**Background**
We rent equipment to campuses, parks and other closed sites. Our customers want a sidewalk delivery robot: a small driverless cart that carries parcels and meals along footpaths. Rented units are bumped, rained on and used by people nobody has trained.

**Goals**
- Carry 100 kg and at least 60 litres, including a 400 × 300 mm crate 280 mm high.
- Let people take goods from either side of the path, after identifying themselves at a screen. Locked goods must withstand a 300 N pull.
- Drive at 4.5 to 6 km/h for 4 hours on a charge.
- Loaded, climb and hold on an 8° ramp, and start against a 20 mm lip.
- Turn round between walls 3.3 m apart.
- Cut drive power without software, from a stop button or when the front touches someone with at most 70 N.

**Constraints**
- At most 950 mm long, 700 mm wide and 850 mm high, and 75 kg empty.
- Outdoor use in rain, spray and sun, from −10 to 40 °C.
- Charging from our existing 54.6 V, 8 A chargers.
- The battery must come out from outside, without opening the body.
- Damaged panels, wheels and sensors must come off at our depot with hand tools.
- 100 units a year, at a build cost of €9,000 each, with no more than €30,000 for tooling.
- The maker builds light vehicles. It can call on casting, forging, moulding, composites, machining, sheet metal, welding, printing, extrusion, coating and electronics firms, and on the usual catalogue suppliers.

---

**A lip is harder than a ramp**

My mass budget is 60 kg, but a first sum by groups comes to 68. I therefore size for 168 kg loaded, or 1,650 N. An 8° ramp needs 1,650 × sin 8° × 0.127 m = 29 Nm at the wheels, plus about 4 for rolling.

The lip asks more. A 254 mm tyre standing against 20 mm must be pushed with 0.64 of its load. If the front axle carries half, that is 530 N, or 67 Nm at the rear wheels. A 200 mm tyre would need 0.75 of its load, which is more grip than I trust on wet paving. I take 254 mm pneumatic wheels.

Skid steering would save the linkage. But sliding four loaded tyres sideways takes about 0.7 × 1,650 × 0.245 = 283 Nm of turning moment, or 68 Nm from the wheels on each side. I steer the front wheels and drive the rear. Two hub motors would also do, but they need two controllers and two brakes. The cost aim favours one motor and a differential.

**One motor, one swinging axle**

A 48 V, 500 W motor gives 1.6 Nm, 2.7 at peak. Two gear stages, 12:86 and 13:52, make 28.7:1. At 94% efficiency the axle gets 43 Nm, 73 at peak, and 3,000 rpm becomes 5.0 km/h.

The motor brings its own pinion. The other gears are hobbed from 16MnCr5, hardened, and ground in their bores and seats. At 100 a year a casting tool isn't worth its price, so the gear case is two halves milled from 6061, with every bearing seat bored from the joint face. The half shafts are C45. A 4 Nm motor brake could put 4 × 28.7 = 115 Nm on the axle, but the differential is rated for only 80. I take a brake of 2 Nm, which gives 57. If one half shaft took it all, its 15.4 mm spline relief would see 16T/πd³ = 80 MPa, and 102 at the drive's peak; fatigue at this notch isn't worked out yet. Full braking has to be tested, also downhill.

Case, motor and axle tubes swing as one piece on trailing arms, so the shafts need no joints. The price is that this axle cannot roll. On uneven ground a rear wheel can go light, so I buy a limited-slip differential. Clutches preloaded to 15 Nm would pass less than half of the 33 Nm that the ramp asks, so they have 45.

In front, independent wishbones follow the ground. All four are one milled part, and one knuckle serves both sides, turned over. The wheel stands 50 mm outside its kingpin. Its 412 N makes 21 Nm, which two spherical bearings 76 mm apart take as 271 N each.

One 47 N/mm damper serves all four corners. The front one stands 66 mm along a 128 mm wishbone, so it carries about 800 N loaded. At full bump its spring gives 22.4 × 47 = 1,050 N. That is a thin reserve, and hard lips will reach the buffers, so the damper needs more stroke.

One front wheel striking the lip sends about 15 Nm back to the steering crank when it stands straight, and 25 at full lock. The steering servo gives 20 Nm, 40 at peak. The crank's ±22° turns the inner wheel 30°.

**Getting at the crate from both sides**

The 6.5 kg battery hangs between the axles, most of the electronics lie on a deck above it, and the goods ride on top. A single lid would be cheapest, but people would have to reach down for every parcel. Doors alone would need an opening taller than the 280 mm crate. I use two side doors and a lid. The doors clear about 259 mm above the spill tray's rim, and the crate goes in from above, between top bars 444 mm apart.

Each closure hangs on two concealed gooseneck hinges with friction rings, so no hinge stands outside where it could be bent. Gear-motor bolts with 50 N lock them. I estimate that the lid's seals and ejector ask up to 41 N of its bolt, which has to be tested.

The chassis is 25 mm square steel tube and laser-cut S235, welded and coated. Above the deck, where mass sits high, the skeleton is mostly 20 mm square aluminium tube.

Injection tools for half-metre body panels would break the tooling limit. Side panels, lid and tail are vacuum-formed ASA over single raised tools, which asks for leaning walls: 3° on the lid's back. Doors, cowl, bezel and fascia have flat or singly curved shapes, so they are laser-cut and bent hot. Small shapes such as pockets, lamp housings and wheel covers are sintered PA12 and need no tools. Foam tape joins door and lid skins to aluminium liners and gives way as the plastic expands.

An 11.6 inch touch screen leans back 28° in the face, toward a standing reader.

**Touching someone**

The bumper is moulded foam on a 4 mm steel beam with 10 mm of travel. Struck 205 mm off centre, pins in plain bushes over a 75 mm span would jam at a friction of 0.2, because 2 × 0.2 × 205/75 exceeds 1. I use ball bushes. Two springs of about 2 N/mm, preloaded by 10 mm, hold it out with 40 N. Two switches open after 4 mm, at about 57 N.

Switches and stop button form one normally closed loop through the coils of the contactor and a relay. Opening it cuts the motor's supply, the controller's enable wire and the brake's feed, and the spring-applied brake closes. To back off afterwards, a relay bridges the bumper's switches, never the button, and holds the drive to reverse.

**Power, leads and putting it together**

The chargers settle a 48 V lithium pack. With 20 Ah it holds 960 Wh. Wheels, dampers, motor, servo, differential, locks, sensors, computer and converters are bought.

Leads lie in clips on the deck and pass it through membrane grommets. The lock leads run inside the skeleton's tubes, and the motor's leads have slack for the axle's swing. Each kind of lead has its own plug at the control board.

The welded frame gets its steering and front suspension first, then the rear axle, the loaded deck, the skeleton and the skin, and last the battery and the wheels. For service the cargo floors lift out through a door and bare the electrics. The steering servo comes out downward on its plate.

**Against the brief**

- Payload, 100 kg: wheels and drive are sized for it; to be tested on rough paths.
- Room: met, about 70 litres against 60. The tall crate fits only through the lid.
- Access from both sides, and the screen: met, by two side doors and a touch screen.
- 300 N pull on a locked door or lid: to be tested, after a sum for strikers and foam tape.
- Speed: met, 5.0 km/h within 4.5 to 6.
- Four hours: 960 Wh at an estimated 170 W on the level is 5.6 hours; to be tested with ramps and at −10 °C.
- Ramp: with both rear wheels loaded, climbing is met, 33 Nm needed and 43 given, and so is holding, 29 needed and 57 from the brake. With one of them in the air, which is to be tested, the differential's clutches still pass 45 Nm, enough for both. Empty, at 68 kg, the rear tyres can set only 2 × 0.7 × 167 N × 0.127 m = 30 Nm against them, so both wheels then turn as one and scrub in every bend. That calls for a differential locked only when a wheel spins or the brake closes.
- Lip: 67 Nm, plus about 4 for rolling, against 73 at peak; to be tested, above all for grip in the wet. So thin a margin wants a slightly lower gear.
- Turning: to be tested. The outer tyre sweeps about 2.9 m, but the new bumper 3.2, and the stiff clutches make the cart run wide. If it needs more than 3.3, it must back up once, and the buyer has yet to say whether that counts.
- Stop without software: met for the button. For the front it is missed in part: the bumper ends some 70 mm inside the tyres' outer faces, and a touch on a front tyre or on the body above the bumper opens no switch. The trip force of 57 N is to be tested. The cart cannot stop within the bumper's travel, so its sensors must slow it first. The bumper must cover both tyres and gain 100 mm of soft travel, with contact strips on the body above, in series with its switches so that the back-off relay bridges them too; the speed allowed near people has to be worked out from that travel. The button is red on a yellow ring, as ISO 13850 asks.
- Size: met, 839 × 597 × 757 mm against 950 × 700 × 850, or 939 long with the new bumper, if its layout turns all the added depth into travel; empty, it rides about 15 mm higher.
- Mass: 60 or 68 kg by my estimates, neither with the larger bumper. Against 75 that leaves too little to call it met, so the first unit will be weighed.
- Rain, spray, sun and temperature: to be tested. The pack must refuse charge below 0 °C.
- Charger: met, with a pack of 13 cells in series, 13 × 4.2 = 54.6 V, and a 10 A socket.
- Battery from outside: not shown. The drawer's front passes the right front tyre by only 2 mm and must become narrower. The front wheels must stand straight, and two stop screws come out from below. For a flat battery the servo needs a hand release.
- Depot repair: missed in part. Wheels, most panels and the sensors unscrew. Bonded sensors would have to be cut out, so nuts behind the skin hold the small cameras, the ultrasonic sensors and the rear lidar, and two screws from below the stereo camera. But the rear panel hangs on foam tape. Screws over a gasket must hold it, put in from the cargo room, where no thief can reach them, and clear of the lock leads. Its 3 mm skin holds no thread and can gape between screws, so its bosses, stiffeners and gasket have to be worked out.
- Cost: not costed, and neither is the tooling; quotes must come before release. The single motor, formed and bent skins, printed small parts and repeated suspension parts serve it.

The larger bumper with its contact strips, the screwed rear panel, the narrower drawer front, the servo's hand release and the changes to damper, differential and gear aren't in the model that follows yet. The first four hold up its release, and the brake and clutches must first be tested on the ramp.

design.py (build123d, millimetres) builds the pieces and their assembly, and ends with product, the parts list, where each made piece names the folder of its shop programs. Its other words: bodies: what moves as one, the first standing still; joins: how the copies of a body hold; joints: a tree, each at 0 in the pose drawn; stops: copies that meet at the end of a range; loops: pins that close a linkage; couples: gears, screws, belts and cables; followers: pushed along until they touch; rolls: how it runs on the floor; springs: their two ends; cables: drawn only; order: each copy with the way it comes from, and how far; show: about six seconds of the product at work; along: threaded on before the wire is fixed; carries: the load of its use; yearly: how many are made in a year; spec: the ratings, loads, sizes and flows of such a product; drives: what moves each axis; tools: tool points with their payload. Part 1 of 5:

FILE: design.py
"""DR-2 sidewalk delivery robot. x is the robot's left, y points to its tail, the origin lies on the floor midway between the axles."""

import math
from functools import cache

from build123d import *


CUT = Mode.SUBTRACT
SIDES = (1, -1)  # left, right
X, Y, Z = Vector(1, 0, 0), Vector(0, 1, 0), Vector(0, 0, 1)

# Wheels. Sizes along a wheel's axis count outward from its centre plane.
TYRE_D, TYRE_W, TRACK, WHEELBASE = 254, 71, 526, 490
AXLE_Z, WHEEL_X, FRONT_Y, REAR_Y = TYRE_D / 2, TRACK / 2, -WHEELBASE / 2, WHEELBASE / 2
RIM_R, RIM_SEAT_R, RIM_BORE_R, RIM_HALF = 76, 70, 66, 27
HUB_FACE, RIM_DISC, HUB_PILOT, HUB_D, WHEEL_PCD = 9, 6, 46, 90, 72
COVER_FACE, COVER_CAP, CATCH = 30, 40, (17, 20)
COVER_SLOT = ((30, 1, 2), (63, -17, 3), (63, -1, 3), (30, 18, 2))

# Body. Outlines are (y, z, corner radius): the body's profile, and the flat of its side. Their tails are trimmed off.
PROFILE = ((-442, 268, 42), (-431, 438, 120), (-392, 600, 300), (-328, 724, 120), (375, 724, 0), (375, 407, 0), (250, 268, 160))
FLAT = ((-379, 312, 22), (-369, 440, 100), (-336, 572, 240), (-279, 674, 72), (345, 674, 0), (345, 414, 0), (222, 312, 140))
BODY_X, MIDDLE_X, BELLY_Z, ROOF_Z, BACK_Y = 250, 202, 268, 724, 326
RIM_SWEEP = (4, 78)  # degrees of the quarter ellipse that joins the profile to the flat
SKIN, SHELL, GAP, SEAM = 3, 2.5, 3, 0.3  # formed wall, printed wall, round a door, between fixed panels
SEAM_Y, SEAM_Z, SILL_Z, DOOR_LIP = -184.5, 674, 353, 8
BAND_Z, BROW, SCREEN_TOP, SCREEN_FOOT = 665, (-374, 636), (-346, 597), (-429, 441)
SCREEN_W, SCREEN_H, SCREEN_EARS = 284, 158, (304, 110)
CAMERA_BLOCK, CAMERA_Z, CAMERA_BASE = (112, -379, 598, 635), 616, 60  # width, face, bottom, top
HOOD_W, HOOD_FRONT, HOOD_WINDOW, HOOD_SENSOR_Y = 126, ((-354, 670), (-334, 722)), (110, 680, 714), (-330, -275)
LIDAR_AT, LIDAR_D, LIDAR_Z, LIDAR_H, PEDESTAL_BORE, LIDAR_PCD = (-172, -329), 54, 731, 26, 42, 30
LAMP_X, LAMP_Z, LAMP_W, LAMP_H, LAMP_RING, LAMP_BARS, LENS_T = 156, 368, 48, 116, 9, (-4, -23), 4
LAMP_BOARD, LAMP_SCREWS, LAMP_PLUG, LAMP_DEPTH = (50, 118), ((0, 22), (0, -38)), (0, 8), 9.5
SONAR_D, SONAR_BARREL, FRONT_SONAR, SIDE_SONARS, REAR_SONAR = 24, 18, (105, 342), ((-338, 376), (190, 331)), (150, 296)
VENT_W, VENT_H, VENT_Z = 134, 12, 321
STOP_AT, SIDE_CAMERA_AT, SIDE_CAMERA_D, PANEL_HOLE = (-255, 627), (-302, 547), 12, 22
FIN_AT, FIN_DOME, FIN_SCOOP = (-344, 532), ((52, 228), (37, 250), (0, 259)), (13, 40)  # dome: radius, x; scoop: offset, radius
HANDLE_AT, HANDLE_W, HANDLE_H = (283, 527), 17, 82
GRIP_W, GRIP_H, GRIP_DEPTH = 114, 26, 14
TAIL_X, TAIL_Y, TAIL_Z, TAIL_R, TAIL_WINDOW, LEDGE_Z = 226, 379, (255, 447), 45, (167, 316, 390), 273
TAIL_ROOT, FOOT_SPIGOT, GLUE = BACK_Y + SEAM, 14, 0.2  # the tail stands on its posts; hole for the lidar's foot; thickness of a bond
TAIL_LAMP, TAIL_LAMP_W, REAR_LIDAR_AT, REAR_LIDAR_D = (29, 198, 273, 417), 16, (190, 354), 52  # inner x, outer x, foot z, top z
INDICATOR_Z = 305  # seam across each tail lamp's leg
SILL_FRONT_Y = -117
SILL_EDGE = ((SILL_FRONT_Y, 229), (150, 256), (BACK_Y, 258))
VALANCE_X, VALANCE_Y, VALANCE_Z, SPEAKER_Z = 160, -366, (212, 226), 240
BUMPER_X, BUMPER_Y, BUMPER_Z, BUMPER_BACK = 226, -458, (102, 209), (157, -366)
BUMPER_TIP = (BUMPER_X + 3, -403)
DOOR_R, GRIP_R, LID_EDGE = 12, 10, 5
DRAFT = 3  # the lid's back and the tail's sides lean, to leave the forming tool
SILL_X, SILL_SHARE = 219, 0.06  # clear of the rear tyre at full bump; the sill's top follows this section of the rim
FASCIA_TOP, PANEL_X, TRIM_T = 437, MIDDLE_X - SEAM, 2
EDGE_BREAK = 0.3  # on the cut edges of outer sheet pieces that are too large to tumble
BAY_X, BAY_Y, BAY_Z, APRON = 150, (-130, 160), (100, 262), (160, 145, 310, 120)  # apron: half widths at top and foot, y and z of its foot

# Fastenings of the skin
WEB_X, VALANCE_FLANGE_X, SCREEN_DEPTH, HOOD_OPENING, LIDAR_OPENING = PANEL_X - SKIN, 180, 12, (9.5, 51.5), (32, 44)
COWL_SCREWS, BEZEL_SCREWS, FASCIA_SCREWS = ((-232, 700), (-275, 698)), ((-325, 635), (-385, 475)), ((-405, 415), (-408, 320))
HOOD_SCREWS, LIDAR_SCREWS = ((40, -300), (-40, -300)), [(LIDAR_AT[0], LIDAR_AT[1] + s * LIDAR_PCD / 2) for s in SIDES]
TAIL_SCREWS, TAIL_LAMP_LEADS = ((180, 398), (-180, 398), (100, 401), (-100, 401)), [(s * TAIL_LAMP[1], 285) for s in SIDES]
SILL_SCREWS, VALANCE_SCREWS, APRON_SCREWS = ((190, -95), (190, 50), (190, 300)), ((170, -340), (-170, -340), (170, -145), (-170, -145)), (100, -100)
FRONT_SONARS = [(s * FRONT_SONAR[0], FRONT_SONAR[1] - LAMP_Z) for s in SIDES]
CAMERA_TAPS = ((20, -11), (-20, -11))  # in the stereo camera: x, depth behind its face
CAMERA_SCREWS = [(x, CAMERA_BLOCK[1] + SHELL - depth) for x, depth in CAMERA_TAPS]
SCREEN_SEAL, SCREEN_FLANGE, PANE_T, PANE_Y = (4.5, 4), 6, 2, HOOD_SENSOR_Y[0] - 2  # seal: width, free thickness; depth of the screen's flange; the hood's pane
TAPE, DUCT_END, DUCT_FLANGE = 1.5, (50, 160, -160), 6  # foam tape under the skins; the duct's end, from the inlet
LAMP_LEDS = [*((0, s * (LAMP_H - LAMP_RING) / 2) for s in SIDES), *((s * (LAMP_W - LAMP_RING) / 2, v) for s in SIDES for v in (34, 11, -13, -34)), *((0, v) for v in LAMP_BARS)]

# Frame, deck and battery bay
RAIL, TUBE_WALL, TUBE_R, RAIL_X, RAIL_Y, PLATE_T, BAY_T = 25, 2, 3, 135.5, (-345, 350), 4, 2
RAIL_Z, RAIL_INNER = BELLY_Z - RAIL / 2, RAIL_X - RAIL / 2
DECK_T, DECK_FRONT_Y, DECK_SCREW_Y, PILLAR_D = 3, -393, -330, 20
DECK_Z = BELLY_Z + DECK_T
BAY_WALLS, DRAWER_Y, DRAWER_Z, DRAWER_W, DRAWER_T, PACK = (BAY_Y[0], 66), -25, 112, 150, 1.5, (270, 146, 105)
DRAWER_X, DRAWER_HALF, DRAWER_SEAL, DRAWER_PLAY, DRAWER_TAB = -BAY_X - 2, 91, 3, 1, (85, 18, 60)  # tab: reach from the centre line, height, length
PACK_Z = DRAWER_Z + DRAWER_T + PACK[2] / 2
PACK_POLES = [(DRAWER_Y + s * 6, PACK_Z) for s in SIDES]
PACK_SCREWS, DRAWER_SCREWS = [(DRAWER_Y + i * 55, PACK_Z + j * 35) for i in SIDES for j in SIDES], [(DRAWER_Y + s * 85, PACK_Z) for s in SIDES]
SOCKET_SCREWS, RUNNER_L, RUNNER_V, RUNNER_HOLES = [(DRAWER_Y + s * 22, PACK_Z) for s in SIDES], 290, 81, (60, 135)  # holes: fixing, out-stop
RUNNER_SCREWS, DRAWER_STOPS = [(i * RUNNER_HOLES[0], DRAWER_Y + j * RUNNER_V) for i in SIDES for j in SIDES], [(-RUNNER_HOLES[1], DRAWER_Y + s * RUNNER_V) for s in SIDES]
MAIN_SWITCH_AT, CHARGE_SOCKET_AT = (130, 205), (92, 205)
GUIDES, BUMPER_SWITCHES, BEAM_T, BEAM_X, BUMPER_TRAVEL = ((80, 127), (-80, 127)), ((60, 176), (-60, 176)), 4, 205, 10
GUIDE_PIN, GUIDE_D, BALL_BUSH, BUSH_GAP, GUIDE_LIP = (-43, 65), (26, 28), (12, 21, 30), 15, 3  # pin: its ends, ahead of the front bulkhead's back; LM12UU: bore, outside, length
STAY_X, STAY_Z, DRAINS = 58, (BAY_Z[0], 122, 186), ((120, -384), (-120, -384))
BUMPER_SPRING = dict(wire=1.6, outer=18.4, active_coils=6, free_length=38, fitted_length=28)
BUSH_Z = [GUIDE_PIN[0] + GUIDE_LIP + k * (BALL_BUSH[2] + BUSH_GAP) for k in (0, 1)]

# Front suspension and steering
PIVOT_X, KINGPIN_X, BULKHEAD_V, BALL_Z, WISHBONE_T, DAMPER_U, FORK_V, DAMPER_PIN = 85, 213, 56, 38, 18, 66, 19, 60
WISHBONE_L, LEVELS = KINGPIN_X - PIVOT_X, (AXLE_Z - BALL_Z, AXLE_Z + BALL_Z)
WISHBONE_EYE, EYE_V, KINGPIN_L, SPHERICAL = 17, BULKHEAD_V - 1.2, 100, (10, 19, 9, 6, 16)  # GE10: bore, outside, widths of ball and ring, ball
KNUCKLE_H, KNUCKLE_FACE, STUB_ROOT, STUB_HOLE, STEER_ARM, ARM_T, BALL_BOSS = 44, 18, 22, 11.5, (-18, 45), 8, 3
SERVO_Y, SERVO_PLATE_Z, SERVO_PCD, CRANK_BALL, CRANK_NECK, CRANK_HUB = FRONT_Y - 6, 160, 52, (12, 50), 13, (-16, 12)
LEDGE, LEDGE_SCREWS = (92, 17, 6), (72, 2 * BULKHEAD_V - 18)
STOP_R, STOP_D, STOP_L = 38, 12, 16.5  # the posts stand 2 degrees beyond the controller's limit
STEER_RANGE, STEER_RATIO = 22, 100  # the crank's 22 degrees give 30 at the inner wheel and 21 at the outer
TIE_Z = AXLE_Z + ARM_T / 2 + BALL_BOSS + 4.5
CRANK_Z = TIE_Z + 4.5 + BALL_BOSS
STOP_ANGLE = math.radians(STEER_RANGE + 2) + math.asin((CRANK_NECK + STOP_D / 2) / STOP_R)
STEER_STOPS = [(s * STOP_R * math.sin(STOP_ANGLE), STOP_R * math.cos(STOP_ANGLE)) for s in SIDES]
TIE_L = math.hypot(KINGPIN_X + STEER_ARM[0] - CRANK_BALL[0], FRONT_Y + STEER_ARM[1] - SERVO_Y - CRANK_BALL[1])
HUB_BEARINGS, HUB_END = (-25, 3), HUB_FACE + RIM_DISC
LUG_REACH, LUG_GAP, DAMPER_STROKE, SPRING_SEATS = 15, 17, 10.3, (40, 20)
DAMPER_TOP_Z = BELLY_Z - RAIL - LUG_REACH
DAMPER_L = math.hypot(PIVOT_X + DAMPER_U - RAIL_X, DAMPER_TOP_Z - LEVELS[0])

# Rear axle. The gear case has its Z along the axle and its X toward the motor
SWING_Y, ARM_X, DAMPER_REAR_Y, SWING_PIN, OUTRIGGER_X = 90, 185, 170, (12, 50), 200
SWING_EYE, SWING_SHIM = 35, 1
PIN_SOCKET = SWING_PIN[1] - SWING_EYE - SWING_SHIM
CASE_X, CASE_TILT, CASE_HALF, CAVITY, CASE_WALL = -45, 25, 48, 34, 5
CROWN, PINION, WHEEL, MOTOR_PINION, BACKLASH = (1.5, 52, -0.3), (1.5, 13, 0.3), (0.8, 86, -0.3), (0.8, 12, 0.3), 0.08
LAY_U = CROWN[0] * (CROWN[1] + PINION[1]) / 2
MOTOR_U = LAY_U + WHEEL[0] * (WHEEL[1] + MOTOR_PINION[1]) / 2
CROWN_Z, PINION_Z, WHEEL_Z, WHEEL_SEAT, CARRIER_D, CROWN_PCD = (-15, 3), (-17, 5), (20, 32), (10, 32), 50, 60
CHAMBERS = ((0, 42), (LAY_U, 37), (MOTOR_U, 22))  # centre and radius round crown, wheel and motor pinion; the case hangs 20 below the belly
CASE_SCREWS, CASE_DOWELS = ((-47, 8), (-20, -43), (45, -44), (45, 44), (116, 0)), ((-41, -24), (88, 30))
MOTOR_FLANGE, MOTOR_HOLES, MOTOR_PILOT, TUBE_FLANGE, TUBE_HOLES, FLANGE_T = 80, 64, 40, 70, 52, 6
AXLE_TUBE, TUBE_SPIGOT, TUBE_PILOT, TUBE_END, SHAFT_TIP = (54, 44), 53, 3, 250, 5
AXLE_BEARING_X = TUBE_END - 22
TUBE_L = {s: TUBE_END - s * CASE_X - CASE_HALF + TUBE_PILOT for s in SIDES}
KEYED_D, KEYWAY, HUB_KEYWAY, HUB_KEYSEAT = 14, (5, 9.3), (6, 12.8), (29.5, 4.5)  # DIN 6885 keyways: width, reach from the axis
SPLINE, SPLINE_Z, RELIEF, SHAFT_SEAT, CLIP_GROOVE = (0.8, 22, 0), (0, 10), (15.4, 9), CASE_HALF - TUBE_PILOT - SHAFT_TIP, (19, 1.3)  # groove for a DIN 471 circlip 20 x 1.2
BEARING_FIT, PRESS, SLIP, LEAD_IN = 0.01, 0.02, 0.01, 0.5  # m5 on a shaft; N7 in a housing, and for dowels; H7 where a ring floats; chamfer of a seat
WAVE_T, FLANGE_DOWEL, CASE_PLUGS = 1, (-30, 14), ((MOTOR_U, -6), (LAY_U, 27))  # fitted height of a wave washer; breather, level plug
MOTOR_TORQUE, MOTOR_RPM, GEAR_EFFICIENCY = (1.6, 2.7), 3000, 0.94  # rated and peak N m
DRIVE_RATIO = CROWN[1] / PINION[1] * WHEEL[1] / MOTOR_PINION[1]

# Skeleton, hinges and locks. A hinge has its X along the skin and its Y outward
BAR, HOOP_X, HOOP_Y, HOOP_Z, HEADER_Z, REAR_BAR_Z = 20, 232, (-184, 310), (362, 664), (676, 716), 646
HOOP_INNER, POST_BACK, POST_FRONT, HOOP_FOOT = HOOP_X - BAR / 2, HOOP_Y[0] + BAR / 2, HOOP_Y[1] - BAR / 2, HOOP_Z[0] - BAR / 2
PILLAR_Y, FLOOR_Z, FLOOR_T, BULKHEAD_T, CHEEK_T, LINER_T = (HOOP_Y[0], 30, HOOP_Y[1]), HOOP_Z[0] + BAR / 2, 3, 2, 3, 1.5
HINGE_Y, HINGE_INSET, HINGE_OPEN, HINGE_T, HINGE_ARC, HINGE_HEEL, HINGE_STUDS = -208, 14, 100, 10, (51, 61), 10, (72, 140)
DOOR_HINGES, LID_HINGES, HINGE_BLOCK, HINGE_PIN, HINGE_EYE, HINGE_BASE = (434, 594), (120, -120), (25, 20, 40), 8, 9.5, HOOP_Y[0] - BAR / 2 - HINGE_Y
LINER_DEPTH = SKIN + TAPE + LINER_T
HINGE_FOOT, FOOT_T = HINGE_INSET - LINER_DEPTH, 12
BOSS_POST_Z, BOSS_RAIL_Y, FLOOR_SCREW_Y, BULKHEAD_SCREWS = (389, 639), (-100, 120), (-140, 0, 60, 250), (170, -170)
FLOOR_HOLES, FLOOR_LIP = [(s * HOOP_X, y) for y in FLOOR_SCREW_Y for s in SIDES], 18
LOCK_Z, LID_LOCK_X, LOCK_STROKE, BOLT_Y, LOCK_SCREWS, STRIKER_STUDS, STRIKER_T = 444, -5, 10, 20, (17, -57), (14, 26), 2
LOCK_SPRING = (-46, -25)  # its seats in the case and on the bolt
EJECTOR_X, EJECTOR_STROKE, EJECTOR_SPRING, EJECTOR_SCREWS = 50, 10, (0, 35), (15, -15)
LINER_Y, DOOR_LINER_Z, LINER_FLANGE, GASKET_T, REAR_SEAL_X = (-168, 293), (380, 648), 24, 7, (62, 236)
GRIP_SEAL, GRIP_SEAL_Z = 6, (REAR_BAR_Z + BAR / 2, SEAM_Z + GAP + 1)  # thickness; foot and top
FLOOR_LEADS, LEAD_HOLE, LOCK_LEAD = ((188, HOOP_Y[1]), (-188, HOOP_Y[1])), 12, -25  # the locks' leads run inside the tubes, in braided sleeving
POCKET_DEPTH, POCKET_HOOK, HEADER_SEAL, TRAY, TRAY_Y, TRAY_T = 24, 12, 12, (432, 460, 20), 67, 2

# Electrics
UNITS = {"Drive controller": ((30, 215), (150, 95, 48)), "24 V converter": ((75, -135), (74, 74, 32)), "12 V converter": ((-60, 30), (74, 74, 32)),
         "Contactor": ((45, 50), (44, 44, 56)), "Fuse holder": ((45, -35), (60, 44, 28))}  # place on the deck, size
EAR, EAR_T, CLINCH_NUTS = 7, 3, {4: (5.4, 7.9), 5: (6.4, 8.7)}  # self-clinching nuts: hole, body
CLINCH_HOLE = CLINCH_NUTS[4][0]
FAN_AT, FAN, FAN_HOLES = (-84, 262), (60, 15, 57), 50  # across, thick, bore
BOARD_AT, BOARD, BOARD_SCREWS, BOARD_T, STANDOFF = (-66, -100), (150, 90), (140, 80), 1.6, 10
PLUG_ROWS = (("right headlamp", "front sonars", "right bumper", "left bumper", "servo", "computer", "left headlamp", "stop button", "drive stop"),
             ("right door lock", "right tail lamp", "rear sonars", "lid lock", "contactor", "drive", "left tail lamp", "left door lock", "brake"))
BOARD_PLUGS = {"supply": (-57, 0), "precharge": (68, 4), **{name: (14 * (k - 4), v) for row, v in zip(PLUG_ROWS, (-38, 38)) for k, name in enumerate(row)}}
COMPUTER, COMPUTER_Z, COMPUTER_SCREWS, MODEM, MODEM_Z, MODEM_SCREWS = (180, 120, 52), 480, (150, 90), (100, 60, 28), 600, 70
GROMMETS, GROMMET_HOLE = ((103, -25), (104, 88), (-80, 122), (68, -251)), 26  # to the battery, the motor, the main switch and the steering
GROMMET_LEADS = {"Grommet": ((0, -6, 6), (0, 6, 6), (7, 0, 3)), "Motor grommet": ((0, 5, 8), (-5, -5, 4), (5, -5, 4)), "Switch grommet": ((5, 3, 6), (-4, 6, 6), (0, -6, 5)),
                 "Steering grommet": ((4, 5, 4), (-4, -5, 4), (5, -4, 3), (0, 0, 3), (-6, 2, 3))}  # place and diameter of each lead
ANTENNA, ANTENNA_Y, LOOM_X, RISER_X = (120, 50, 12), -228, 172, -108
DECK_CLIPS, RISER_CLIPS = [*((s * LOOM_X, y) for s in SIDES for y in (20, 130, 240)), (LOOM_X, -100), (LOOM_X, -200)], (440, 550)


# ---------------------------------------------------------------- features

def outline(corners, inset=0):
    """A closed wire through corners (u, v) or (u, v, radius). Inset moves a convex outline inward."""
    points, ends, edges = [Vector(c[0], c[1]) for c in corners], [], []
    for k, corner in enumerate(corners):
        a, b = (points[k - 1] - points[k]).normalized(), (points[(k + 1) % len(points)] - points[k]).normalized()
        half, middle = math.radians(a.get_angle(b)) / 2, (a + b).normalized()
        p, r = points[k] + middle * (inset / math.sin(half)), corner[2] - inset if corner[2:] and corner[2] else 0
        ends.append((p + a * (r / math.tan(half)), p + middle * (r / math.sin(half) - r), p + b * (r / math.tan(half)), r))
    for (start, middle, end, r), following in zip(ends, ends[1:] + ends[:1]):
        if r:
            edges.append(Edge.make_three_point_arc(start, middle, end))
        if (following[0] - end).length > 1e-6:
            edges.append(Edge.make_line(end, following[0]))
    return Wire(edges)


def mirrored(half):
    """The corners of a whole outline from those on one side of its v axis."""
    return [*half, *((-c[0], *c[1:]) for c in reversed(half) if c[0])]


def box(u0, u1, v0, v1, r=0):
    return [(u0, v0, r), (u1, v0, r), (u1, v1, r), (u0, v1, r)]


def centred(w, h, r=0, u=0, v=0):
    return box(u - w / 2, u + w / 2, v - h / 2, v + h / 2, r)


def strip(points, t, r):
    """The section of a bent sheet: one face runs through points, the other lies t to its left; r is the inside radius."""
    points = [Vector(*p) for p in points]
    lefts = [Z.cross(b - a).normalized() for a, b in zip(points, points[1:])]
    near, far = [], []
    for k, p in enumerate(points):
        a, b = lefts[max(k - 1, 0)], lefts[min(k, len(lefts) - 1)]
        q, bend = p + (a + b) * (t / (1 + a.dot(b))), a.cross(b).Z
        near.append((p.X, p.Y, 0 if abs(bend) < 1e-9 else r + t * (bend > 0)))
        far.append((q.X, q.Y, 0 if abs(bend) < 1e-9 else r + t * (bend < 0)))
    return near + far[::-1]


def prism(corners, start, end, plane=Plane.XY, mode=Mode.ADD, inset=0):
    """Extrudes an outline on a plane between two heights above it."""
    extrude(plane.offset(start) * Face(outline(corners, inset)), end - start, dir=plane.z_dir, mode=mode)


def rounds(d, spots, start, end, plane=Plane.XY, mode=Mode.ADD):
    """Extrudes circles at spots (u, v) of a plane between two heights above it."""
    extrude([Face(Wire.make_circle(d / 2, Plane(plane.from_local_coords((u, v, start)), plane.x_dir, plane.z_dir))) for u, v in spots], end - start, dir=plane.z_dir, mode=mode)


def holes(d, spots, start, end, plane=Plane.XY):
    rounds(d, spots, start, end, plane, CUT)


def lead_in(d, spots, height, way, plane=Plane.XY):
    """Chamfers the mouths of holes that run from a height along (1) or against (-1) the plane's normal."""
    for mouth in on(plane, spots, height, way):
        cone = Plane.XZ * Face(outline([(0, 0), (d / 2 + LEAD_IN, 0), (d / 2, LEAD_IN), (0, LEAD_IN)]))
        revolve(mouth * cone, Axis(mouth.position, plane.z_dir), mode=CUT)


def turn(*corners, mode=Mode.ADD):
    """Revolves an outline of (radius, z) about Z."""
    revolve(Plane.XZ * Face(outline(corners)), Axis.Z, mode=mode)


def circle_of(pcd, count, first=0, u=0, v=0):
    return [(u + pcd / 2 * math.cos(a), v + pcd / 2 * math.sin(a)) for a in (math.radians(first + 360 * k / count) for k in range(count))]


def grid(w, h, u=0, v=0):
    return [(u + i * w / 2, v + j * h / 2) for i in SIDES for j in SIDES]


def place(origin, z=Z, x=None):
    """A location at origin whose own Z points along z."""
    return Plane(origin, x if x is not None else X if abs(Vector(z).normalized().X) < 0.01 else Y, z).location


def on(plane, spots, height, way=1):
    """Locations at spots of a plane, at a height above it, facing along (1) or against (-1) its normal."""
    return [Plane(plane.from_local_coords((u, v, height)), plane.x_dir, plane.z_dir * way).location for u, v in spots]


def hexagon(across_flats):
    return circle_of(across_flats / math.cos(math.radians(30)), 6)


def gear(module, teeth, shift):
    """The face of a 20 degree involute spur gear with a tooth on +X."""
    pitch, pressure = module * teeth / 2, math.radians(20)
    base, tip, root = pitch * math.cos(pressure), pitch + module * (1 + shift), pitch - module * (1.25 - shift)
    involute = lambda a: math.tan(a) - a
    thick = (module * (math.pi / 2 + 2 * shift * math.tan(pressure)) - BACKLASH) / (2 * pitch) + involute(pressure)
    half = lambda r: thick - involute(math.acos(min(base / r, 1)))
    at = lambda r, a: Vector(r * math.cos(a), r * math.sin(a))
    low, step, edges = max(base, root), 2 * math.pi / teeth, []
    for a in (k * step for k in range(teeth)):
        for way in SIDES:
            edges.append(Edge.make_three_point_arc(*(at(r, a + way * half(r)) for r in (low, (low + tip) / 2, tip))))
            if root < base:
                edges.append(Edge.make_line(at(root, a + way * half(root)), at(base, a + way * half(root))))
        edges.append(Edge.make_three_point_arc(at(tip, a - half(tip)), at(tip, a), at(tip, a + half(tip))))
        edges.append(Edge.make_three_point_arc(at(root, a + half(root)), at(root, a + step / 2), at(root, a + step - half(root))))
    return Face(Wire(edges))


def cut_teeth(spec, start, end):
    """Cuts the gaps of a gear (module, teeth, shift) into a turned blank."""
    extrude(Plane.XY.offset(start) * (Face(Wire.make_circle(tip_radius(spec) + 2)) - gear(*spec)), end - start, dir=Z, mode=CUT)


def tip_radius(spec):
    return spec[0] * (spec[1] / 2 + 1 + spec[2])


def keyseat(width, depth, d, start, end):
    """A DIN 6885 A keyseat on the +X side of a shaft along Z."""
    prism(box(-width / 2, width / 2, start, end, width / 2), d / 2 - depth, d, SIDE, CUT)


def keyway(width, reach, start, end):
    prism(box(0, reach, -width / 2, width / 2), start, end, mode=CUT)


def other_hand(part, about=Plane.YZ):
    with BuildPart() as piece:
        add(part)
        mirror(about=about, mode=Mode.REPLACE)
    return piece.part


def edges_broken(part, t):
    """A piece of sheet t thick, with the edges of its cut faces broken by brushing."""
    with BuildPart() as piece:
        add(part)
        cut = [face for face in piece.faces().filter_by(GeomType.PLANE) if face.area < face.outer_wire().length * t / 2]
        edges = [edge for face in cut for edge in face.edges()]
        chamfer([edge for edge in edges if edges.count(edge) == 1], EDGE_BREAK)
    return piece.part


ORIGIN = [(0, 0)]
SIDE = Plane.YZ  # (y, z), heights are x
FRONT = Plane.XZ  # (x, z), heights are -y
SCREEN_SLOPE = Vector(0, SCREEN_TOP[0] - SCREEN_FOOT[0], SCREEN_TOP[1] - SCREEN_FOOT[1])
SCREEN = Plane(Vector(0, *SCREEN_FOOT) + SCREEN_SLOPE * 0.51, X, X.cross(SCREEN_SLOPE))
FACE_SLOPE = Vector(0, PROFILE[1][0] - PROFILE[0][0], PROFILE[1][1] - PROFILE[0][1])
FACE = Plane(Vector(0, *PROFILE[0][:2]) + FACE_SLOPE * ((LAMP_Z - BELLY_Z) / FACE_SLOPE.Z), X, X.cross(FACE_SLOPE))
CEILING_SLOPE = Vector(0, BROW[0] - SCREEN_TOP[0], BROW[1] - SCREEN_TOP[1])
CEILING = Plane(Vector(0, *SCREEN_TOP) + CEILING_SLOPE * 0.52, X, X.cross(CEILING_SLOPE))
ROOF_TURN = math.atan2(PROFILE[3][1] - PROFILE[2][1], PROFILE[3][0] - PROFILE[2][0])
ROOF_CENTRE = (PROFILE[3][0] + PROFILE[3][2] * math.tan(ROOF_TURN / 2), ROOF_Z - PROFILE[3][2])
BEZEL_LINE = ((PROFILE[3][0] - (ROOF_Z - BAND_Z + SEAM) / math.tan(ROOF_TURN), BAND_Z - SEAM), BROW, SCREEN_TOP, tuple(Vector(0, *SCREEN_FOOT) - SCREEN_SLOPE.normalized() * 2)[1:])


# ---------------------------------------------------------------- skin

def rim_rows(wall=0, count=8):
    """Sections of the body's rounded rim, from the middle panels out to the flat side: x, share of the way from PROFILE to FLAT, inset."""
    first, last = (math.radians(a) for a in RIM_SWEEP)
    deep, wide = (BODY_X - MIDDLE_X) / (math.sin(last) - math.sin(first)), (ROOF_Z - SEAM_Z) / (math.cos(first) - math.cos(last))
    rows = []
    for t in (first + (last - first) * k / (count - 1) for k in range(count)):
        normal = Vector(wide * math.sin(t), deep * math.cos(t)).normalized() * wall
        rows.append((MIDDLE_X + deep * (math.sin(t) - math.sin(first)) - normal.X, (math.cos(first) - math.cos(t)) * wide / (ROOF_Z - SEAM_Z), normal.Y))
    return rows


def rim_outline(share):
    return [tuple(u + (v - u) * share for u, v in zip(a, b)) for a, b in zip(PROFILE, FLAT)]


@cache
def flank(wall=0):
    """The left side of the body as one solid, or the room inside a wall."""
    rows = rim_rows(wall)
    return Solid.make_loft([SIDE.offset(x) * outline(rim_outline(share), inset) for x, share, inset in rows])


@cache
def side_panel():
    with BuildPart() as panel:
        add(flank())
        add(flank(SKIN), mode=CUT)
        prism([(SEAM_Y - GAP / 2, SILL_Z - GAP / 2, DOOR_R + GAP), (400, SILL_Z - GAP / 2), (400, 750), (SEAM_Y - GAP / 2, 750)], MIDDLE_X - 1, BODY_X + 1, SIDE, CUT)
        holes(SONAR_BARREL + 0.3, SIDE_SONARS, BODY_X - 6, BODY_X, SIDE)
    return panel.part


@cache
def make_left_side_panel():
    with BuildPart() as panel:
        add(side_panel())
        holes(PANEL_HOLE + 0.3, [STOP_AT], BODY_X - 6, BODY_X, SIDE)
        holes(SIDE_CAMERA_D + 0.3, [SIDE_CAMERA_AT], BODY_X - 6, BODY_X, SIDE)
    return panel.part


@cache
def make_right_side_panel():
    return other_hand(side_panel())


@cache
def make_left_fin():
    with BuildPart() as fin:
        with BuildSketch(Plane((0, *FIN_AT), Y, -Z)):
            with BuildLine():
                Spline(*FIN_DOME[:2], (15, FIN_DOME[2][1] - 1.2), FIN_DOME[2])
                Polyline(FIN_DOME[2], (0, FIN_DOME[0][1]), FIN_DOME[0])
            make_face()
        revolve(axis=Axis((0, *FIN_AT), X))
        holes(2 * FIN_SCOOP[1], [(FIN_AT[0] + FIN_SCOOP[0], FIN_AT[1])], MIDDLE_X, BODY_X + 20, SIDE)
        add(flank(), mode=CUT)
    return fin.part


@cache
def make_right_fin():
    return other_hand(make_left_fin())


def roof(wall=0, front=SEAM_Y + GAP / 2, skirt=0):
    """The lid as one solid, or the room inside a wall, carried down by skirt."""
    curve = [(x, ROOF_Z - (ROOF_Z - SEAM_Z) * share - inset) for x, share, inset in rim_rows(wall)]
    foot = (curve[-1][0] + 0.2 * (curve[-1][1] - SEAM_Z + skirt + 1), SEAM_Z - skirt - 1)
    back = [(BACK_Y - wall + (SEAM_Z - z) * math.tan(math.radians(DRAFT)), z) for z in (foot[1], ROOF_Z + 1)]
    with BuildPart() as solid:
        with BuildSketch(FRONT.offset(-front)):
            with BuildLine():
                Line((0, curve[0][1]), curve[0])
                Spline(*curve)
                Polyline(curve[-1], foot, (0, foot[1]))
                mirror(about=Plane.YZ)
            make_face()
        extrude(amount=front - BACK_Y - 10)
        prism([*back, (400, back[1][1]), (400, back[0][1])], -300, 300, SIDE, CUT)
        rear = solid.faces().sort_by(Axis.Y)[-1]
        fillet([e for e in rear.edges() if e.center().Z > foot[1] + 0.01], LID_EDGE - wall)
    return solid.part


@cache
def make_lid():
    with BuildPart() as lid:
        add(roof())
        add(roof(SKIN, SEAM_Y, 2), mode=CUT)
        split(bisect_by=Plane.XY.offset(SEAM_Z + GAP / 2))
        prism(box(-GRIP_W / 2, GRIP_W / 2, SEAM_Z - GRIP_H, SEAM_Z + GRIP_H / 2, GRIP_R), -BACK_Y - 1, -BACK_Y + 8, FRONT, CUT)
    return lid.part


def door_section(skin=SKIN):
    """The door seen from above, from its front edge: flat, then a lip turned in by 45 degrees."""
    corner, lip, mitre = BACK_Y - DOOR_LIP, Vector(-DOOR_LIP, DOOR_LIP), skin * math.tan(math.radians(22.5))
    end = Vector(BODY_X, corner) + lip
    return [(BODY_X, SEAM_Y + GAP / 2), (BODY_X, corner, 2 * skin), (end.X, end.Y), (end.X - skin / 2 ** 0.5, end.Y - skin / 2 ** 0.5),
            (BODY_X - skin, corner - mitre, skin), (BODY_X - skin, SEAM_Y + GAP / 2)]


@cache
def make_left_door():
    low, high, front = SILL_Z + GAP / 2, SEAM_Z - GAP / 2, SEAM_Y + GAP / 2
    with BuildPart() as door:
        prism(door_section(), low, high)
        prism([(front, low, DOOR_R), (400, low), (400, high), (front, high)], MIDDLE_X, BODY_X + 1, SIDE, Mode.INTERSECT)
        prism(centred(HANDLE_W + 2, HANDLE_H + 2, 2, *HANDLE_AT), BODY_X - SKIN, BODY_X, SIDE, CUT)
    return door.part


@cache
def make_right_door():
    return other_hand(make_left_door())


@cache
def make_handle():
    """A finger pocket, flush with the door's face at z = 0. The fingers hook behind the skin on its -X side."""
    room = box(-HANDLE_W / 2 - POCKET_HOOK, HANDLE_W / 2, -HANDLE_H / 2, HANDLE_H / 2, 1)
    with BuildPart() as handle:
        prism(centred(HANDLE_W + 1.6, HANDLE_H + 1.6, 1.8), -SKIN, 0)
        prism(room, -POCKET_DEPTH - 2, -SKIN, inset=-2)
        prism(room, -SKIN - 2, -SKIN, inset=-5)
        prism(room, -POCKET_DEPTH, -SKIN - 2, mode=CUT)
        prism(centred(HANDLE_W, HANDLE_H, 1), -SKIN - 2, 0, mode=CUT)
    return handle.part


@cache
def make_rear_panel():
    top, notch, edge = SEAM_Z - GAP / 2, SEAM_Z - GRIP_H / 2, BODY_X - DOOR_LIP - 3.5
    with BuildPart() as panel:
        prism(mirrored([(edge, SILL_Z, 2), (edge, top, 2), (GRIP_W / 2, top), (GRIP_W / 2, notch, GRIP_R)]), -BACK_Y, SKIN - BACK_Y, FRONT)
        holes(4.5, TAIL_SCREWS, -BACK_Y, SKIN - BACK_Y, FRONT)
    return panel.part


@cache
def make_grip():
    """The finger recess behind the lid's rear edge; z = 0 is bonded inside the lid."""
    with BuildPart() as grip:
        prism(centred(GRIP_W + 6, GRIP_H + 6, GRIP_R + 3), SKIN - GRIP_DEPTH, -3)
        prism(box(-GRIP_W / 2 - 8, GRIP_W / 2 + 8, GAP, GRIP_H / 2 + 8, 3), -4, 0)
        prism(centred(GRIP_W, GRIP_H, GRIP_R), SKIN - GRIP_DEPTH + 2, 0, mode=CUT)
    return grip.part


def web(keep, screws, inset=SKIN):
    """A flat rib at the end of a middle panel: the body's profile within an outline. It is screwed to the skeleton's cheek."""
    with BuildPart() as rib:
        prism(PROFILE, 0, SKIN, SIDE, inset=inset)
        prism(keep, 0, SKIN, SIDE, Mode.INTERSECT)
        holes(4.5, screws, 0, SKIN, SIDE)
    return rib.part


def sector(*angles):
    """A wedge from the centre of the roof's front curve, between angles from the upright."""
    return [ROOF_CENTRE, *((ROOF_CENTRE[0] - 200 * math.sin(math.radians(a)), ROOF_CENTRE[1] + 200 * math.cos(math.radians(a))) for a in angles)]


@cache
def make_cowl():
    """The roof ahead of the lid, open under the sensor hood and the lidar."""
    rear, start = SEAM_Y - GAP / 2, math.degrees(math.acos((BAND_Z + SEAM - ROOF_CENTRE[1]) / PROFILE[3][2]))
    with BuildPart() as cowl:
        prism(PROFILE, -PANEL_X, PANEL_X, SIDE)
        prism(PROFILE, -PANEL_X, PANEL_X, SIDE, CUT, SKIN)
        prism([*sector(start, 0), (rear, ROOF_Z + 1), (rear, ROOF_CENTRE[1])], -PANEL_X, PANEL_X, SIDE, Mode.INTERSECT)
        prism(sector(*HOOD_OPENING), 5 - HOOD_W / 2, HOOD_W / 2 - 5, SIDE, CUT)
        prism(sector(*LIDAR_OPENING), LIDAR_AT[0] - 10, LIDAR_AT[0] + 10, SIDE, CUT)
    return cowl.part


@cache
def make_cowl_web():
    return web([(-360, BAND_Z + 2), (-285, BAND_Z + 2, 3), (-285, 686, 5), (-205, 686, 3), (-205, 750), (-360, 750)], COWL_SCREWS)


@cache
def make_hood():
    """Its sides lie on the cowl; between them it sinks in, and holds the sensor behind a bonded pane."""
    (foot, brow), (width, low, high), rear = HOOD_FRONT, HOOD_WINDOW, HOOD_SENSOR_Y[1]
    with BuildPart() as hood:
        prism([(foot[0] + 2.6, low - SHELL), (*brow, 2), (rear, ROOF_Z - 0.5), (rear, low - SHELL)], -HOOD_W / 2, HOOD_W / 2, SIDE)
        for s in SIDES:
            prism(PROFILE, *sorted((s * (HOOD_W / 2 - 5.2), s * HOOD_W)), SIDE, CUT)
        add(make_cowl(), mode=CUT)
        tunnel = box(-width / 2 - 0.3, width / 2 + 0.3, low, high + 0.3, 1)
        prism(tunnel, -rear, -HOOD_SENSOR_Y[0] + 0.3, FRONT, CUT)
        prism(tunnel, -PANE_Y, 400, FRONT, CUT)
        prism(box(3 - width / 2, width / 2 - 3, low + 3, high - 3, 1), -rear, 400, FRONT, CUT)
        holes(3.4, HOOD_SCREWS, low - SHELL, low)
    return hood.part


@cache
def make_hood_pane():
    width, low, high = HOOD_WINDOW
    with BuildPart() as pane:
        prism(box(-width / 2, width / 2, low + 0.3, high, 1), 0, PANE_T, FRONT)
    return pane.part


@cache
def make_lidar_pedestal():
    """Hollow, with a saddle that is bonded on the cowl."""
    with BuildPart() as pedestal:
        rounds(LIDAR_D, [LIDAR_AT], BAND_Z, LIDAR_Z)
        holes(PEDESTAL_BORE, [LIDAR_AT], LIDAR_Z - 3, LIDAR_Z)
        holes(LIDAR_D - 8, [LIDAR_AT], BAND_Z, LIDAR_Z - 6)
        holes(4.5, LIDAR_SCREWS, BAND_Z, LIDAR_Z)
        holes(14, [LIDAR_AT], BAND_Z, LIDAR_Z)
        prism(PROFILE, -BODY_X, 0, SIDE, CUT)
    return pedestal.part


@cache
def make_bezel():
    """The brow, and the sloped recess that holds the screen."""
    with BuildPart() as bezel:
        prism(strip(BEZEL_LINE, SKIN, SKIN), -WEB_X, WEB_X, SIDE)
        prism(centred(SCREEN_W + 1, SCREEN_H + 1, 2), -SKIN, 0, SCREEN, CUT)
        prism(centred(100, 33, 3), -SKIN, 0, CEILING, CUT)  # for the camera
    return bezel.part


@cache
def make_bezel_web():
    """Also the side wall of the screen's recess."""
    low, high = BEZEL_LINE[-1][1], BAND_Z - 1.6
    return web([(-450, low), (-385, low, 3), (-312, 600, 20), (-312, high, 3), (-450, high)], BEZEL_SCREWS, 0)


@cache
def make_screen_rail():
    with BuildPart() as rail:
        prism(centred(10, SCREEN_EARS[1] + 12, 2), -SCREEN_DEPTH, -SKIN)
        holes(2.3, [(0, s * SCREEN_EARS[1] / 2) for s in SIDES], -SCREEN_DEPTH, -SKIN)
    return rail.part


@cache
def make_screen_gasket():
    """Drawn free: the screen's flange squeezes it by a quarter against the bezel."""
    (width, t), glass = SCREEN_SEAL, centred(SCREEN_W, SCREEN_H, 2)
    with BuildPart() as gasket:
        prism(glass, 0, t, inset=-width)
        prism(glass, 0, t, mode=CUT)
    return gasket.part


@cache
def make_camera_block():
    (width, face, low, high), (top, brow, valley, foot) = CAMERA_BLOCK, BEZEL_LINE
    with BuildPart() as block:
        prism(box(-width / 2, width / 2, low, high, 2), -valley[0] - 3, -face, FRONT)
        prism(box(SHELL - width / 2, width / 2 - SHELL, low + SHELL, high - SHELL), -valley[0] - 3, -face - SHELL, FRONT, CUT)
        prism([top, (*brow, 2 * SKIN), (*valley, SKIN), foot, (0, foot[1]), (0, top[1])], -width, width, SIDE, CUT)
        holes(12.4, [(s * CAMERA_BASE / 2, CAMERA_Z) for s in SIDES], -face - SHELL, -face, FRONT)
        rounds(7, CAMERA_SCREWS, low + 1, CAMERA_Z - 13)  # the camera stands on these
        holes(3.4, CAMERA_SCREWS, low, CAMERA_Z - 13)
    return block.part


def lamp_sketch(play=0):
    """A headlamp's lit shape: a ring with two bars."""
    with BuildSketch() as lamp:
        SlotOverall(LAMP_H + 2 * play, LAMP_W + 2 * play, rotation=90)
        SlotOverall(LAMP_H - 2 * (LAMP_RING + play), LAMP_W - 2 * (LAMP_RING + play), rotation=90, mode=CUT)
        with Locations(*[(0, v) for v in LAMP_BARS]):
            Rectangle(LAMP_W - LAMP_RING, LAMP_RING + 2 * play)
    return lamp.sketch


@cache
def make_fascia():
    """The black face under the screen, open for lamps, sonars and air."""
    top = FACE.from_local_coords((0, FASCIA_TOP - LAMP_Z))
    with BuildPart() as fascia:
        prism(strip([(top.Y, top.Z), PROFILE[0][:2], (DECK_FRONT_Y - 0.5, BELLY_Z)], SKIN, PROFILE[0][2] - SKIN), -PANEL_X, PANEL_X, SIDE)
        for s in SIDES:
            prism(centred(LAMP_W + 0.4, LAMP_H + 0.4, LAMP_W / 2 + 0.2, s * LAMP_X), -2 * SKIN, 0, FACE, CUT)
        holes(SONAR_BARREL + 0.3, FRONT_SONARS, -SKIN, 0, FACE)
        prism(centred(VENT_W, VENT_H, 3, 0, VENT_Z - LAMP_Z), -SKIN, 0, FACE, CUT)
    return fascia.part


@cache
def make_fascia_web():
    return web([(-450, 260), (-400, 260), (-400, 300, 5), (-385, 300, 3), (-385, FASCIA_TOP - 2, 3), (-450, FASCIA_TOP - 2)], FASCIA_SCREWS)


@cache
def make_lamp_housing():
    """Bonded behind the fascia, whose face is z = 0. It fills the lens's ring, and has a light hole over each LED."""
    with BuildPart() as housing:
        prism(centred(LAMP_W - LAMP_RING, LAMP_H - LAMP_RING, (LAMP_W - LAMP_RING) / 2), -SKIN, 0)
        extrude(lamp_sketch(0.2), -SKIN, mode=CUT)
        prism(centred(LAMP_W + 12, LAMP_H - 8, 16), -SKIN - 2, -SKIN)
        rounds(7, LAMP_SCREWS, -LAMP_DEPTH, -SKIN)
        holes(2.3, LAMP_SCREWS, -LAMP_DEPTH, -1)
        holes(8, LAMP_LEDS, -SKIN - 2, -SKIN)
    return housing.part


@cache
def make_lamp_lens():
    with BuildPart() as lens:
        extrude(lamp_sketch(), LENS_T)
    return lens.part


@cache
def make_air_inlet():
    """A duct that climbs from the slot to a fan before the computer's fins, so that rain runs back out."""
    (u, v, end), across, throat = DUCT_END, FAN[0], -14
    plenum, mouth = box(-VENT_W / 2, VENT_W / 2, -VENT_H / 2, 1.5 * VENT_H, 3), centred(across, across, 3, u, v)
    with BuildPart() as inlet:
        for wall, flare, mode in ((SHELL, 4.5, Mode.ADD), (0, 0, CUT)):
            loft([Plane.XY.offset(z) * Face(outline(plenum, -out)) for z, out in ((-SKIN, flare), (throat, wall))], ruled=True, mode=mode)
            loft([Plane.XY.offset(z) * Face(outline(corners, -wall)) for corners, z in ((plenum, throat), (mouth, end))], ruled=True, mode=mode)
        prism(mouth, end - DUCT_FLANGE, end, inset=-SHELL)
        holes(FAN[2], [(u, v)], end - DUCT_FLANGE, end)
        holes(3.3, grid(FAN_HOLES, FAN_HOLES, u, v), end - DUCT_FLANGE, end)
    return inlet.part


@cache
def make_fan_cowl():
    """Bonded under the outlet fan, open toward the apron and away from the spray."""
    half, deep = FAN[0] / 2 + 6, 24
    with BuildPart() as cowl:
        prism(centred(2 * half, 2 * half, 3), -deep, 0)
        prism(box(2 - half, half - 2, 2 - half, half + 2, 1), 2 - deep, -2, mode=CUT)
        prism(centred(FAN[0], FAN[0], 3), -2, 0, mode=CUT)
    return cowl.part


def tail_lamp_outline(play=0):
    inner, outer, foot, top = TAIL_LAMP
    w, r = TAIL_LAMP_W / 2 + play, 4 + play
    return [(inner - play, top - w, r), (outer - w, top - w, 22 - w), (outer - w, foot - play, r), (outer + w, foot - play, r), (outer + w, top + w, 22 + w), (inner - play, top + w, r)]


@cache
def tail_form(wall=0, skirt=0):
    """The tail as one solid, or the room inside a wall, carried forward by skirt. Its sides lean to leave the forming tool."""
    (low, high), (inner, ledge, arch) = TAIL_Z, TAIL_WINDOW
    w, depth = wall - skirt * math.tan(math.radians(DRAFT)), TAIL_Y - TAIL_ROOT
    plan = mirrored([(inner + w, LEDGE_Z + w, 4 + w), (inner + w, low + w, 12 - w), (TAIL_X - w, low + w, 14 - w), (TAIL_X - w, high - w, TAIL_R - w)])
    with BuildPart() as solid:
        extrude(Plane((0, TAIL_ROOT - skirt, 0), -X, Y) * Face(outline(plan[::-1])), depth + skirt - wall, dir=Y, taper=DRAFT)
        extrude(FRONT.offset(wall - TAIL_Y) * Face(outline(box(-inner - wall, inner + wall, ledge - wall, arch + wall, 10 + wall))), depth - SKIN, dir=-Y, taper=DRAFT, mode=CUT)
        face, floor = (solid.faces().filter_by(Axis.Y).sort_by(Axis.Y)[k] for k in (-1, 1))
        fillet(face.edges(), 5.5 - wall)
        fillet(floor.edges(), 2 + wall)
    return solid.part


@cache
def make_tail():
    """The tail lamps' housing: an arch over a ledge, open toward the body."""
    inner, _, arch = TAIL_WINDOW
    with BuildPart() as tail:
        add(tail_form())
        add(tail_form(SKIN, 2), mode=CUT)
        prism(box(6 - inner, inner - 6, SILL_Z, arch - 6, 6), -TAIL_ROOT - SKIN, -TAIL_ROOT, FRONT, CUT)
        for s in SIDES:
            prism([(s * u, v, r) for u, v, r in tail_lamp_outline(0.2)], -TAIL_Y, SKIN - TAIL_Y, FRONT, CUT)
        holes(SONAR_BARREL + 0.3, [(s * REAR_SONAR[0], REAR_SONAR[1]) for s in SIDES], -TAIL_Y, SKIN - TAIL_Y, FRONT)
        holes(SIDE_CAMERA_D + 0.3, [(0, TAIL_LAMP[3])], -TAIL_Y, SKIN - TAIL_Y, FRONT)
        holes(FOOT_SPIGOT, [REAR_LIDAR_AT], TAIL_Z[1] - 12, TAIL_Z[1])
    return tail.part


@cache
def make_tail_post():
    """Bonded inside the tail, and screwed to the rear panel."""
    with BuildPart() as post:
        rounds(9, ORIGIN, 0, TAIL_Y - SKIN - BACK_Y)
        holes(3.3, ORIGIN, 0, 14)
    return post.part


@cache
def make_lidar_foot():
    """Levels the rear lidar on the tail's sloping top; its spigot is bonded in the tail."""
    with BuildPart() as foot:
        rounds(REAR_LIDAR_D - 14, [REAR_LIDAR_AT], TAIL_Z[1] - 20, TAIL_Z[1] + 1)
        add(Pos(0, 0, 2 * GLUE) * tail_form(), mode=CUT)
        rounds(FOOT_SPIGOT - GLUE, [REAR_LIDAR_AT], TAIL_Z[1] - 11, TAIL_Z[1] + 1)  # the lidar's nut bears on its end
        holes(10.3, [REAR_LIDAR_AT], TAIL_Z[1] - 12, TAIL_Z[1] + 1)
    return foot.part


@cache
def bent_sill():
    (front, low), waist, (back, high) = SILL_EDGE
    root = front + 3 * TRIM_T
    with BuildPart() as sill:
        prism(strip([(RAIL_X + RAIL / 2 + 3, front), (SILL_X, front), (SILL_X, back - SEAM)], TRIM_T, TRIM_T), low, SILL_Z - GAP)
        prism([(front, low), (root, low, 20), (*waist, 50), (back, high), (back, SILL_Z), (root, SILL_Z), (root, BELLY_Z - 1), (front, BELLY_Z - 1)], 0, BODY_X, SIDE, Mode.INTERSECT)
        prism(rim_outline(SILL_SHARE), MIDDLE_X, BODY_X, SIDE, CUT)
    return sill.part


@cache
def make_left_sill():
    return edges_broken(bent_sill(), TRIM_T)


@cache
def make_right_sill():
    return other_hand(make_left_sill())

@cache
def make_sill_tab():
    """Welded along the sill and screwed under the deck, it shuts the bay against the tyre's spray and reaches into the tail's leg."""
    inner, outer, (start, end) = SILL_SCREWS[0][0] - 10, SILL_X - TRIM_T, (DAMPER_REAR_Y - 15, DAMPER_REAR_Y + LUG_REACH + RAIL + 2)
    notch, front, back = OUTRIGGER_X + 0.3, SILL_FRONT_Y + 3 * TRIM_T, TAIL_Y - 9
    with BuildPart() as tab:
        prism([(inner, front, 4), (outer, front), (outer, back, 6), (inner - 6, back, 4), (inner - 6, end), (notch, end), (notch, start), (inner, start)], -TRIM_T / 2, TRIM_T / 2)
        holes(4.5, SILL_SCREWS, -TRIM_T, TRIM_T)
    return tab.part


@cache
def make_valance():
    """The black nose of the chassis, with the speaker's holes."""
    back, root, inside = SILL_FRONT_Y - SEAM, BELLY_Z - 2 * TRIM_T, VALANCE_X - TRIM_T
    with BuildPart() as valance:
        prism(strip([(-VALANCE_X, back), (-VALANCE_X, VALANCE_Y), (VALANCE_X, VALANCE_Y), (VALANCE_X, back)], TRIM_T, TRIM_T), VALANCE_Z[0], root)
        prism(box(8 - VALANCE_X, VALANCE_X - 8, VALANCE_Y, VALANCE_Y + TRIM_T), root, BELLY_Z)
        for s in SIDES:
            flange = strip([(VALANCE_FLANGE_X, BELLY_Z), (inside, BELLY_Z), (inside, root - 2)], TRIM_T, TRIM_T)
            prism([(s * u, v, r) for u, v, r in flange], -back, -VALANCE_Y - 10, FRONT)
        prism([(VALANCE_Y + 15, VALANCE_Z[0]), (SILL_FRONT_Y, VALANCE_Z[0]), (SILL_FRONT_Y, VALANCE_Z[1])], -VALANCE_X, VALANCE_X, SIDE, CUT)
        holes(2.5, [(0, SPEAKER_Z)] + [p for pcd, n in ((14, 6), (28, 10), (42, 12)) for p in circle_of(pcd, n, 90, 0, SPEAKER_Z)], -VALANCE_Y - TRIM_T, -VALANCE_Y, FRONT)
        holes(4.5, VALANCE_SCREWS, BELLY_Z - TRIM_T, BELLY_Z)
    return valance.part


def beam_line(depth=0):
    """The knee and the tip of the bumper beam's left wing, at a depth ahead of its back."""
    (x, y), wing = BUMPER_BACK, (Vector(*BUMPER_TIP) - Vector(BUMPER_BACK[0], BUMPER_BACK[1] - BEAM_T)).normalized()
    knee, forward = Vector(x + BEAM_T * wing.X / wing.Y, y), -Z.cross(wing)
    tip = knee + wing * ((BEAM_X - knee.X) / wing.X) + forward * depth
    knee += (forward - Y) * (depth / (1 - forward.Y))
    return [(knee.X, knee.Y, BEAM_T * bool(depth)), (tip.X, tip.Y)]


@cache
def make_bumper():
    """Integral-skin polyurethane foam, bonded to the beam."""
    (low, high), (back_x, back_y) = BUMPER_Z, BUMPER_BACK
    plan = mirrored([(back_x, back_y - BEAM_T, 12), (*BUMPER_TIP, 14), (BUMPER_X - 9, -428, 22), (118, BUMPER_Y, 400)])
    with BuildPart() as bumper:
        prism(plan, low, high)
        fillet(bumper.edges().group_by(Axis.Z)[0] + bumper.edges().group_by(Axis.Z)[-1], 6)
        prism(mirrored([*beam_line(BEAM_T), (BEAM_X + 10, back_y)]), low + 10, high - 10, mode=CUT)  # the beam's wings lie flush
        holes(18, GUIDES, -back_y + BEAM_T, -back_y + BEAM_T + 13, FRONT)  # room for the guide pins' nuts
    return bumper.part


# ---------------------------------------------------------------- wheels

@cache
def tyre():
    half, r, bead = TYRE_W / 2, TYRE_D / 2, RIM_HALF - 3
    outer = [(RIM_SEAT_R, bead), (RIM_R, bead), (RIM_R, RIM_HALF + 1.5), (88, half, 25), (r - 4, half, 20), (r, 8, 90)]
    inner = [(RIM_SEAT_R, bead - 7), (90, half - 7, 15), (r - 9, half - 7, 16)]
    with BuildPart() as tyre:
        turn(*outer, *((c[0], -c[1], *c[2:]) for c in reversed(outer)), *((c[0], -c[1], *c[2:]) for c in inner), *reversed(inner))
    return tyre.part


@cache
def rim():
    with BuildPart() as rim:
        turn((HUB_PILOT / 2 + 0.05, HUB_FACE), (RIM_BORE_R, HUB_FACE, 3), (RIM_BORE_R, -RIM_HALF, 2), (RIM_R, -RIM_HALF), (RIM_R, 3 - RIM_HALF), (RIM_SEAT_R, 3 - RIM_HALF),
             (RIM_SEAT_R, RIM_HALF - 3), (RIM_R, RIM_HALF - 3), (RIM_R, RIM_HALF), (RIM_BORE_R + 1, RIM_HALF), (RIM_BORE_R, RIM_HALF - 2), (RIM_BORE_R, CATCH[1]), (RIM_BORE_R + 1, CATCH[1]),
             (RIM_BORE_R + 1, CATCH[0]), (RIM_BORE_R, HUB_FACE + RIM_DISC), (HUB_PILOT / 2 + 0.05, HUB_FACE + RIM_DISC))
        holes(8.6, circle_of(WHEEL_PCD, 4), HUB_FACE, HUB_FACE + RIM_DISC)
        rounds(7, [(0, CATCH[1] + 1)], RIM_BORE_R - 18, RIM_BORE_R + 2, SIDE.rotated((0, 0, 20)))  # valve, under the cover
    return rim.part


@cache
def make_left_wheel_cover():
    arm = RIM_BORE_R - 0.2
    with BuildPart() as cover:
        turn((0, RIM_HALF), (RIM_R - 0.4, RIM_HALF), (RIM_R - 0.4, COVER_FACE, 2), (0, COVER_FACE))
        for a in range(0, 360, 90):
            quarter = Plane.XY.rotated((0, 0, a))
            prism(COVER_SLOT, RIM_HALF, COVER_FACE, quarter, CUT)
            prism(box(-24, 64, 25, 27), COVER_FACE, COVER_FACE + 0.8, quarter)
            catch = [(arm - 1.4, RIM_HALF), (arm, RIM_HALF), (arm, CATCH[1] - 0.1), (arm + 0.9, CATCH[1] - 0.9), (arm - 0.4, CATCH[0]), (arm - 1.4, CATCH[0])]  # ramped both ways
            revolve(Rot(0, 0, a + 39) * (Plane.XZ * Face(outline(catch))), Axis.Z, 12)
        prism(centred(COVER_CAP - 8, COVER_CAP - 8, 3), RIM_HALF, COVER_FACE, mode=CUT)
        prism(centred(COVER_CAP + 0.4, COVER_CAP + 0.4, 4), COVER_FACE - 1.8, COVER_FACE, mode=CUT)
    return cover.part


@cache
def make_right_wheel_cover():
    return other_hand(make_left_wheel_cover())


@cache
def make_centre_cap():
    with BuildPart() as cap:
        prism(centred(COVER_CAP, COVER_CAP, 4), 0, 1.5)
    return cap.part


# ---------------------------------------------------------------- frame

def tube(size, length, plane, height=None):
    """A square or oblong hollow section, centred on a plane and square to it."""
    prism(centred(size, height or size, TUBE_R), -length / 2, length / 2, plane)
    prism(centred(size, height or size, TUBE_R), -length / 2, length / 2, plane, CUT, TUBE_WALL)


def buried_screw(spots, size, way, d=6, plane=Plane.XY):
    """Screw holes in the upper (1) or lower (-1) wall of a tube, with room for head and key in the other."""
    hole, access = {4: (4.5, 8.5), 6: (6.6, 12)}[d]
    holes(hole, spots, *sorted((0, way * size / 2)), plane)
    holes(access, spots, *sorted((0, -way * size / 2)), plane)


@cache
def make_rail():
    middle = sum(RAIL_Y) / 2
    with BuildPart() as rail:
        tube(RAIL, RAIL_Y[1] - RAIL_Y[0], FRONT)
        buried_screw([(0, y - middle) for y in PILLAR_Y], RAIL, 1)
        holes(3.4, [(0, DECK_SCREW_Y - middle)], 0, RAIL / 2)
    return rail.part


@cache
def make_cross_tube():
    with BuildPart() as cross:
        tube(RAIL, 2 * RAIL_INNER, SIDE)
        holes(3.4, [(x, 0) for x in APRON_SCREWS], -RAIL / 2, 0, FRONT)
    return cross.part


@cache
def make_outrigger():
    with BuildPart() as outrigger:
        tube(RAIL, OUTRIGGER_X - RAIL_X - RAIL / 2, SIDE)
    return outrigger.part


@cache
def make_damper_lug():
    with BuildPart() as lug:
        prism([(-11, LUG_REACH), (-11, -11, 11), (11, -11, 11), (11, LUG_REACH)], -PLATE_T / 2, PLATE_T / 2)
        holes(8.2, ORIGIN, -PLATE_T, PLATE_T)
    return lug.part


def drawer_opening(start, end):
    """Its notches pass the tray's tabs one way up only, so the pack cannot be plugged in reversed."""
    reach, high, _ = DRAWER_TAB
    prism(box(DRAWER_Y - DRAWER_W / 2 - 1.5, DRAWER_Y + DRAWER_W / 2 + 1.5, DRAWER_Z - 1, PACK_Z + PACK[2] / 2 + 2.5, 2), start, end, SIDE, CUT)
    prism(centred(2 * reach + 3, 6, 1, DRAWER_Y, DRAWER_Z + high), start, end, SIDE, CUT)
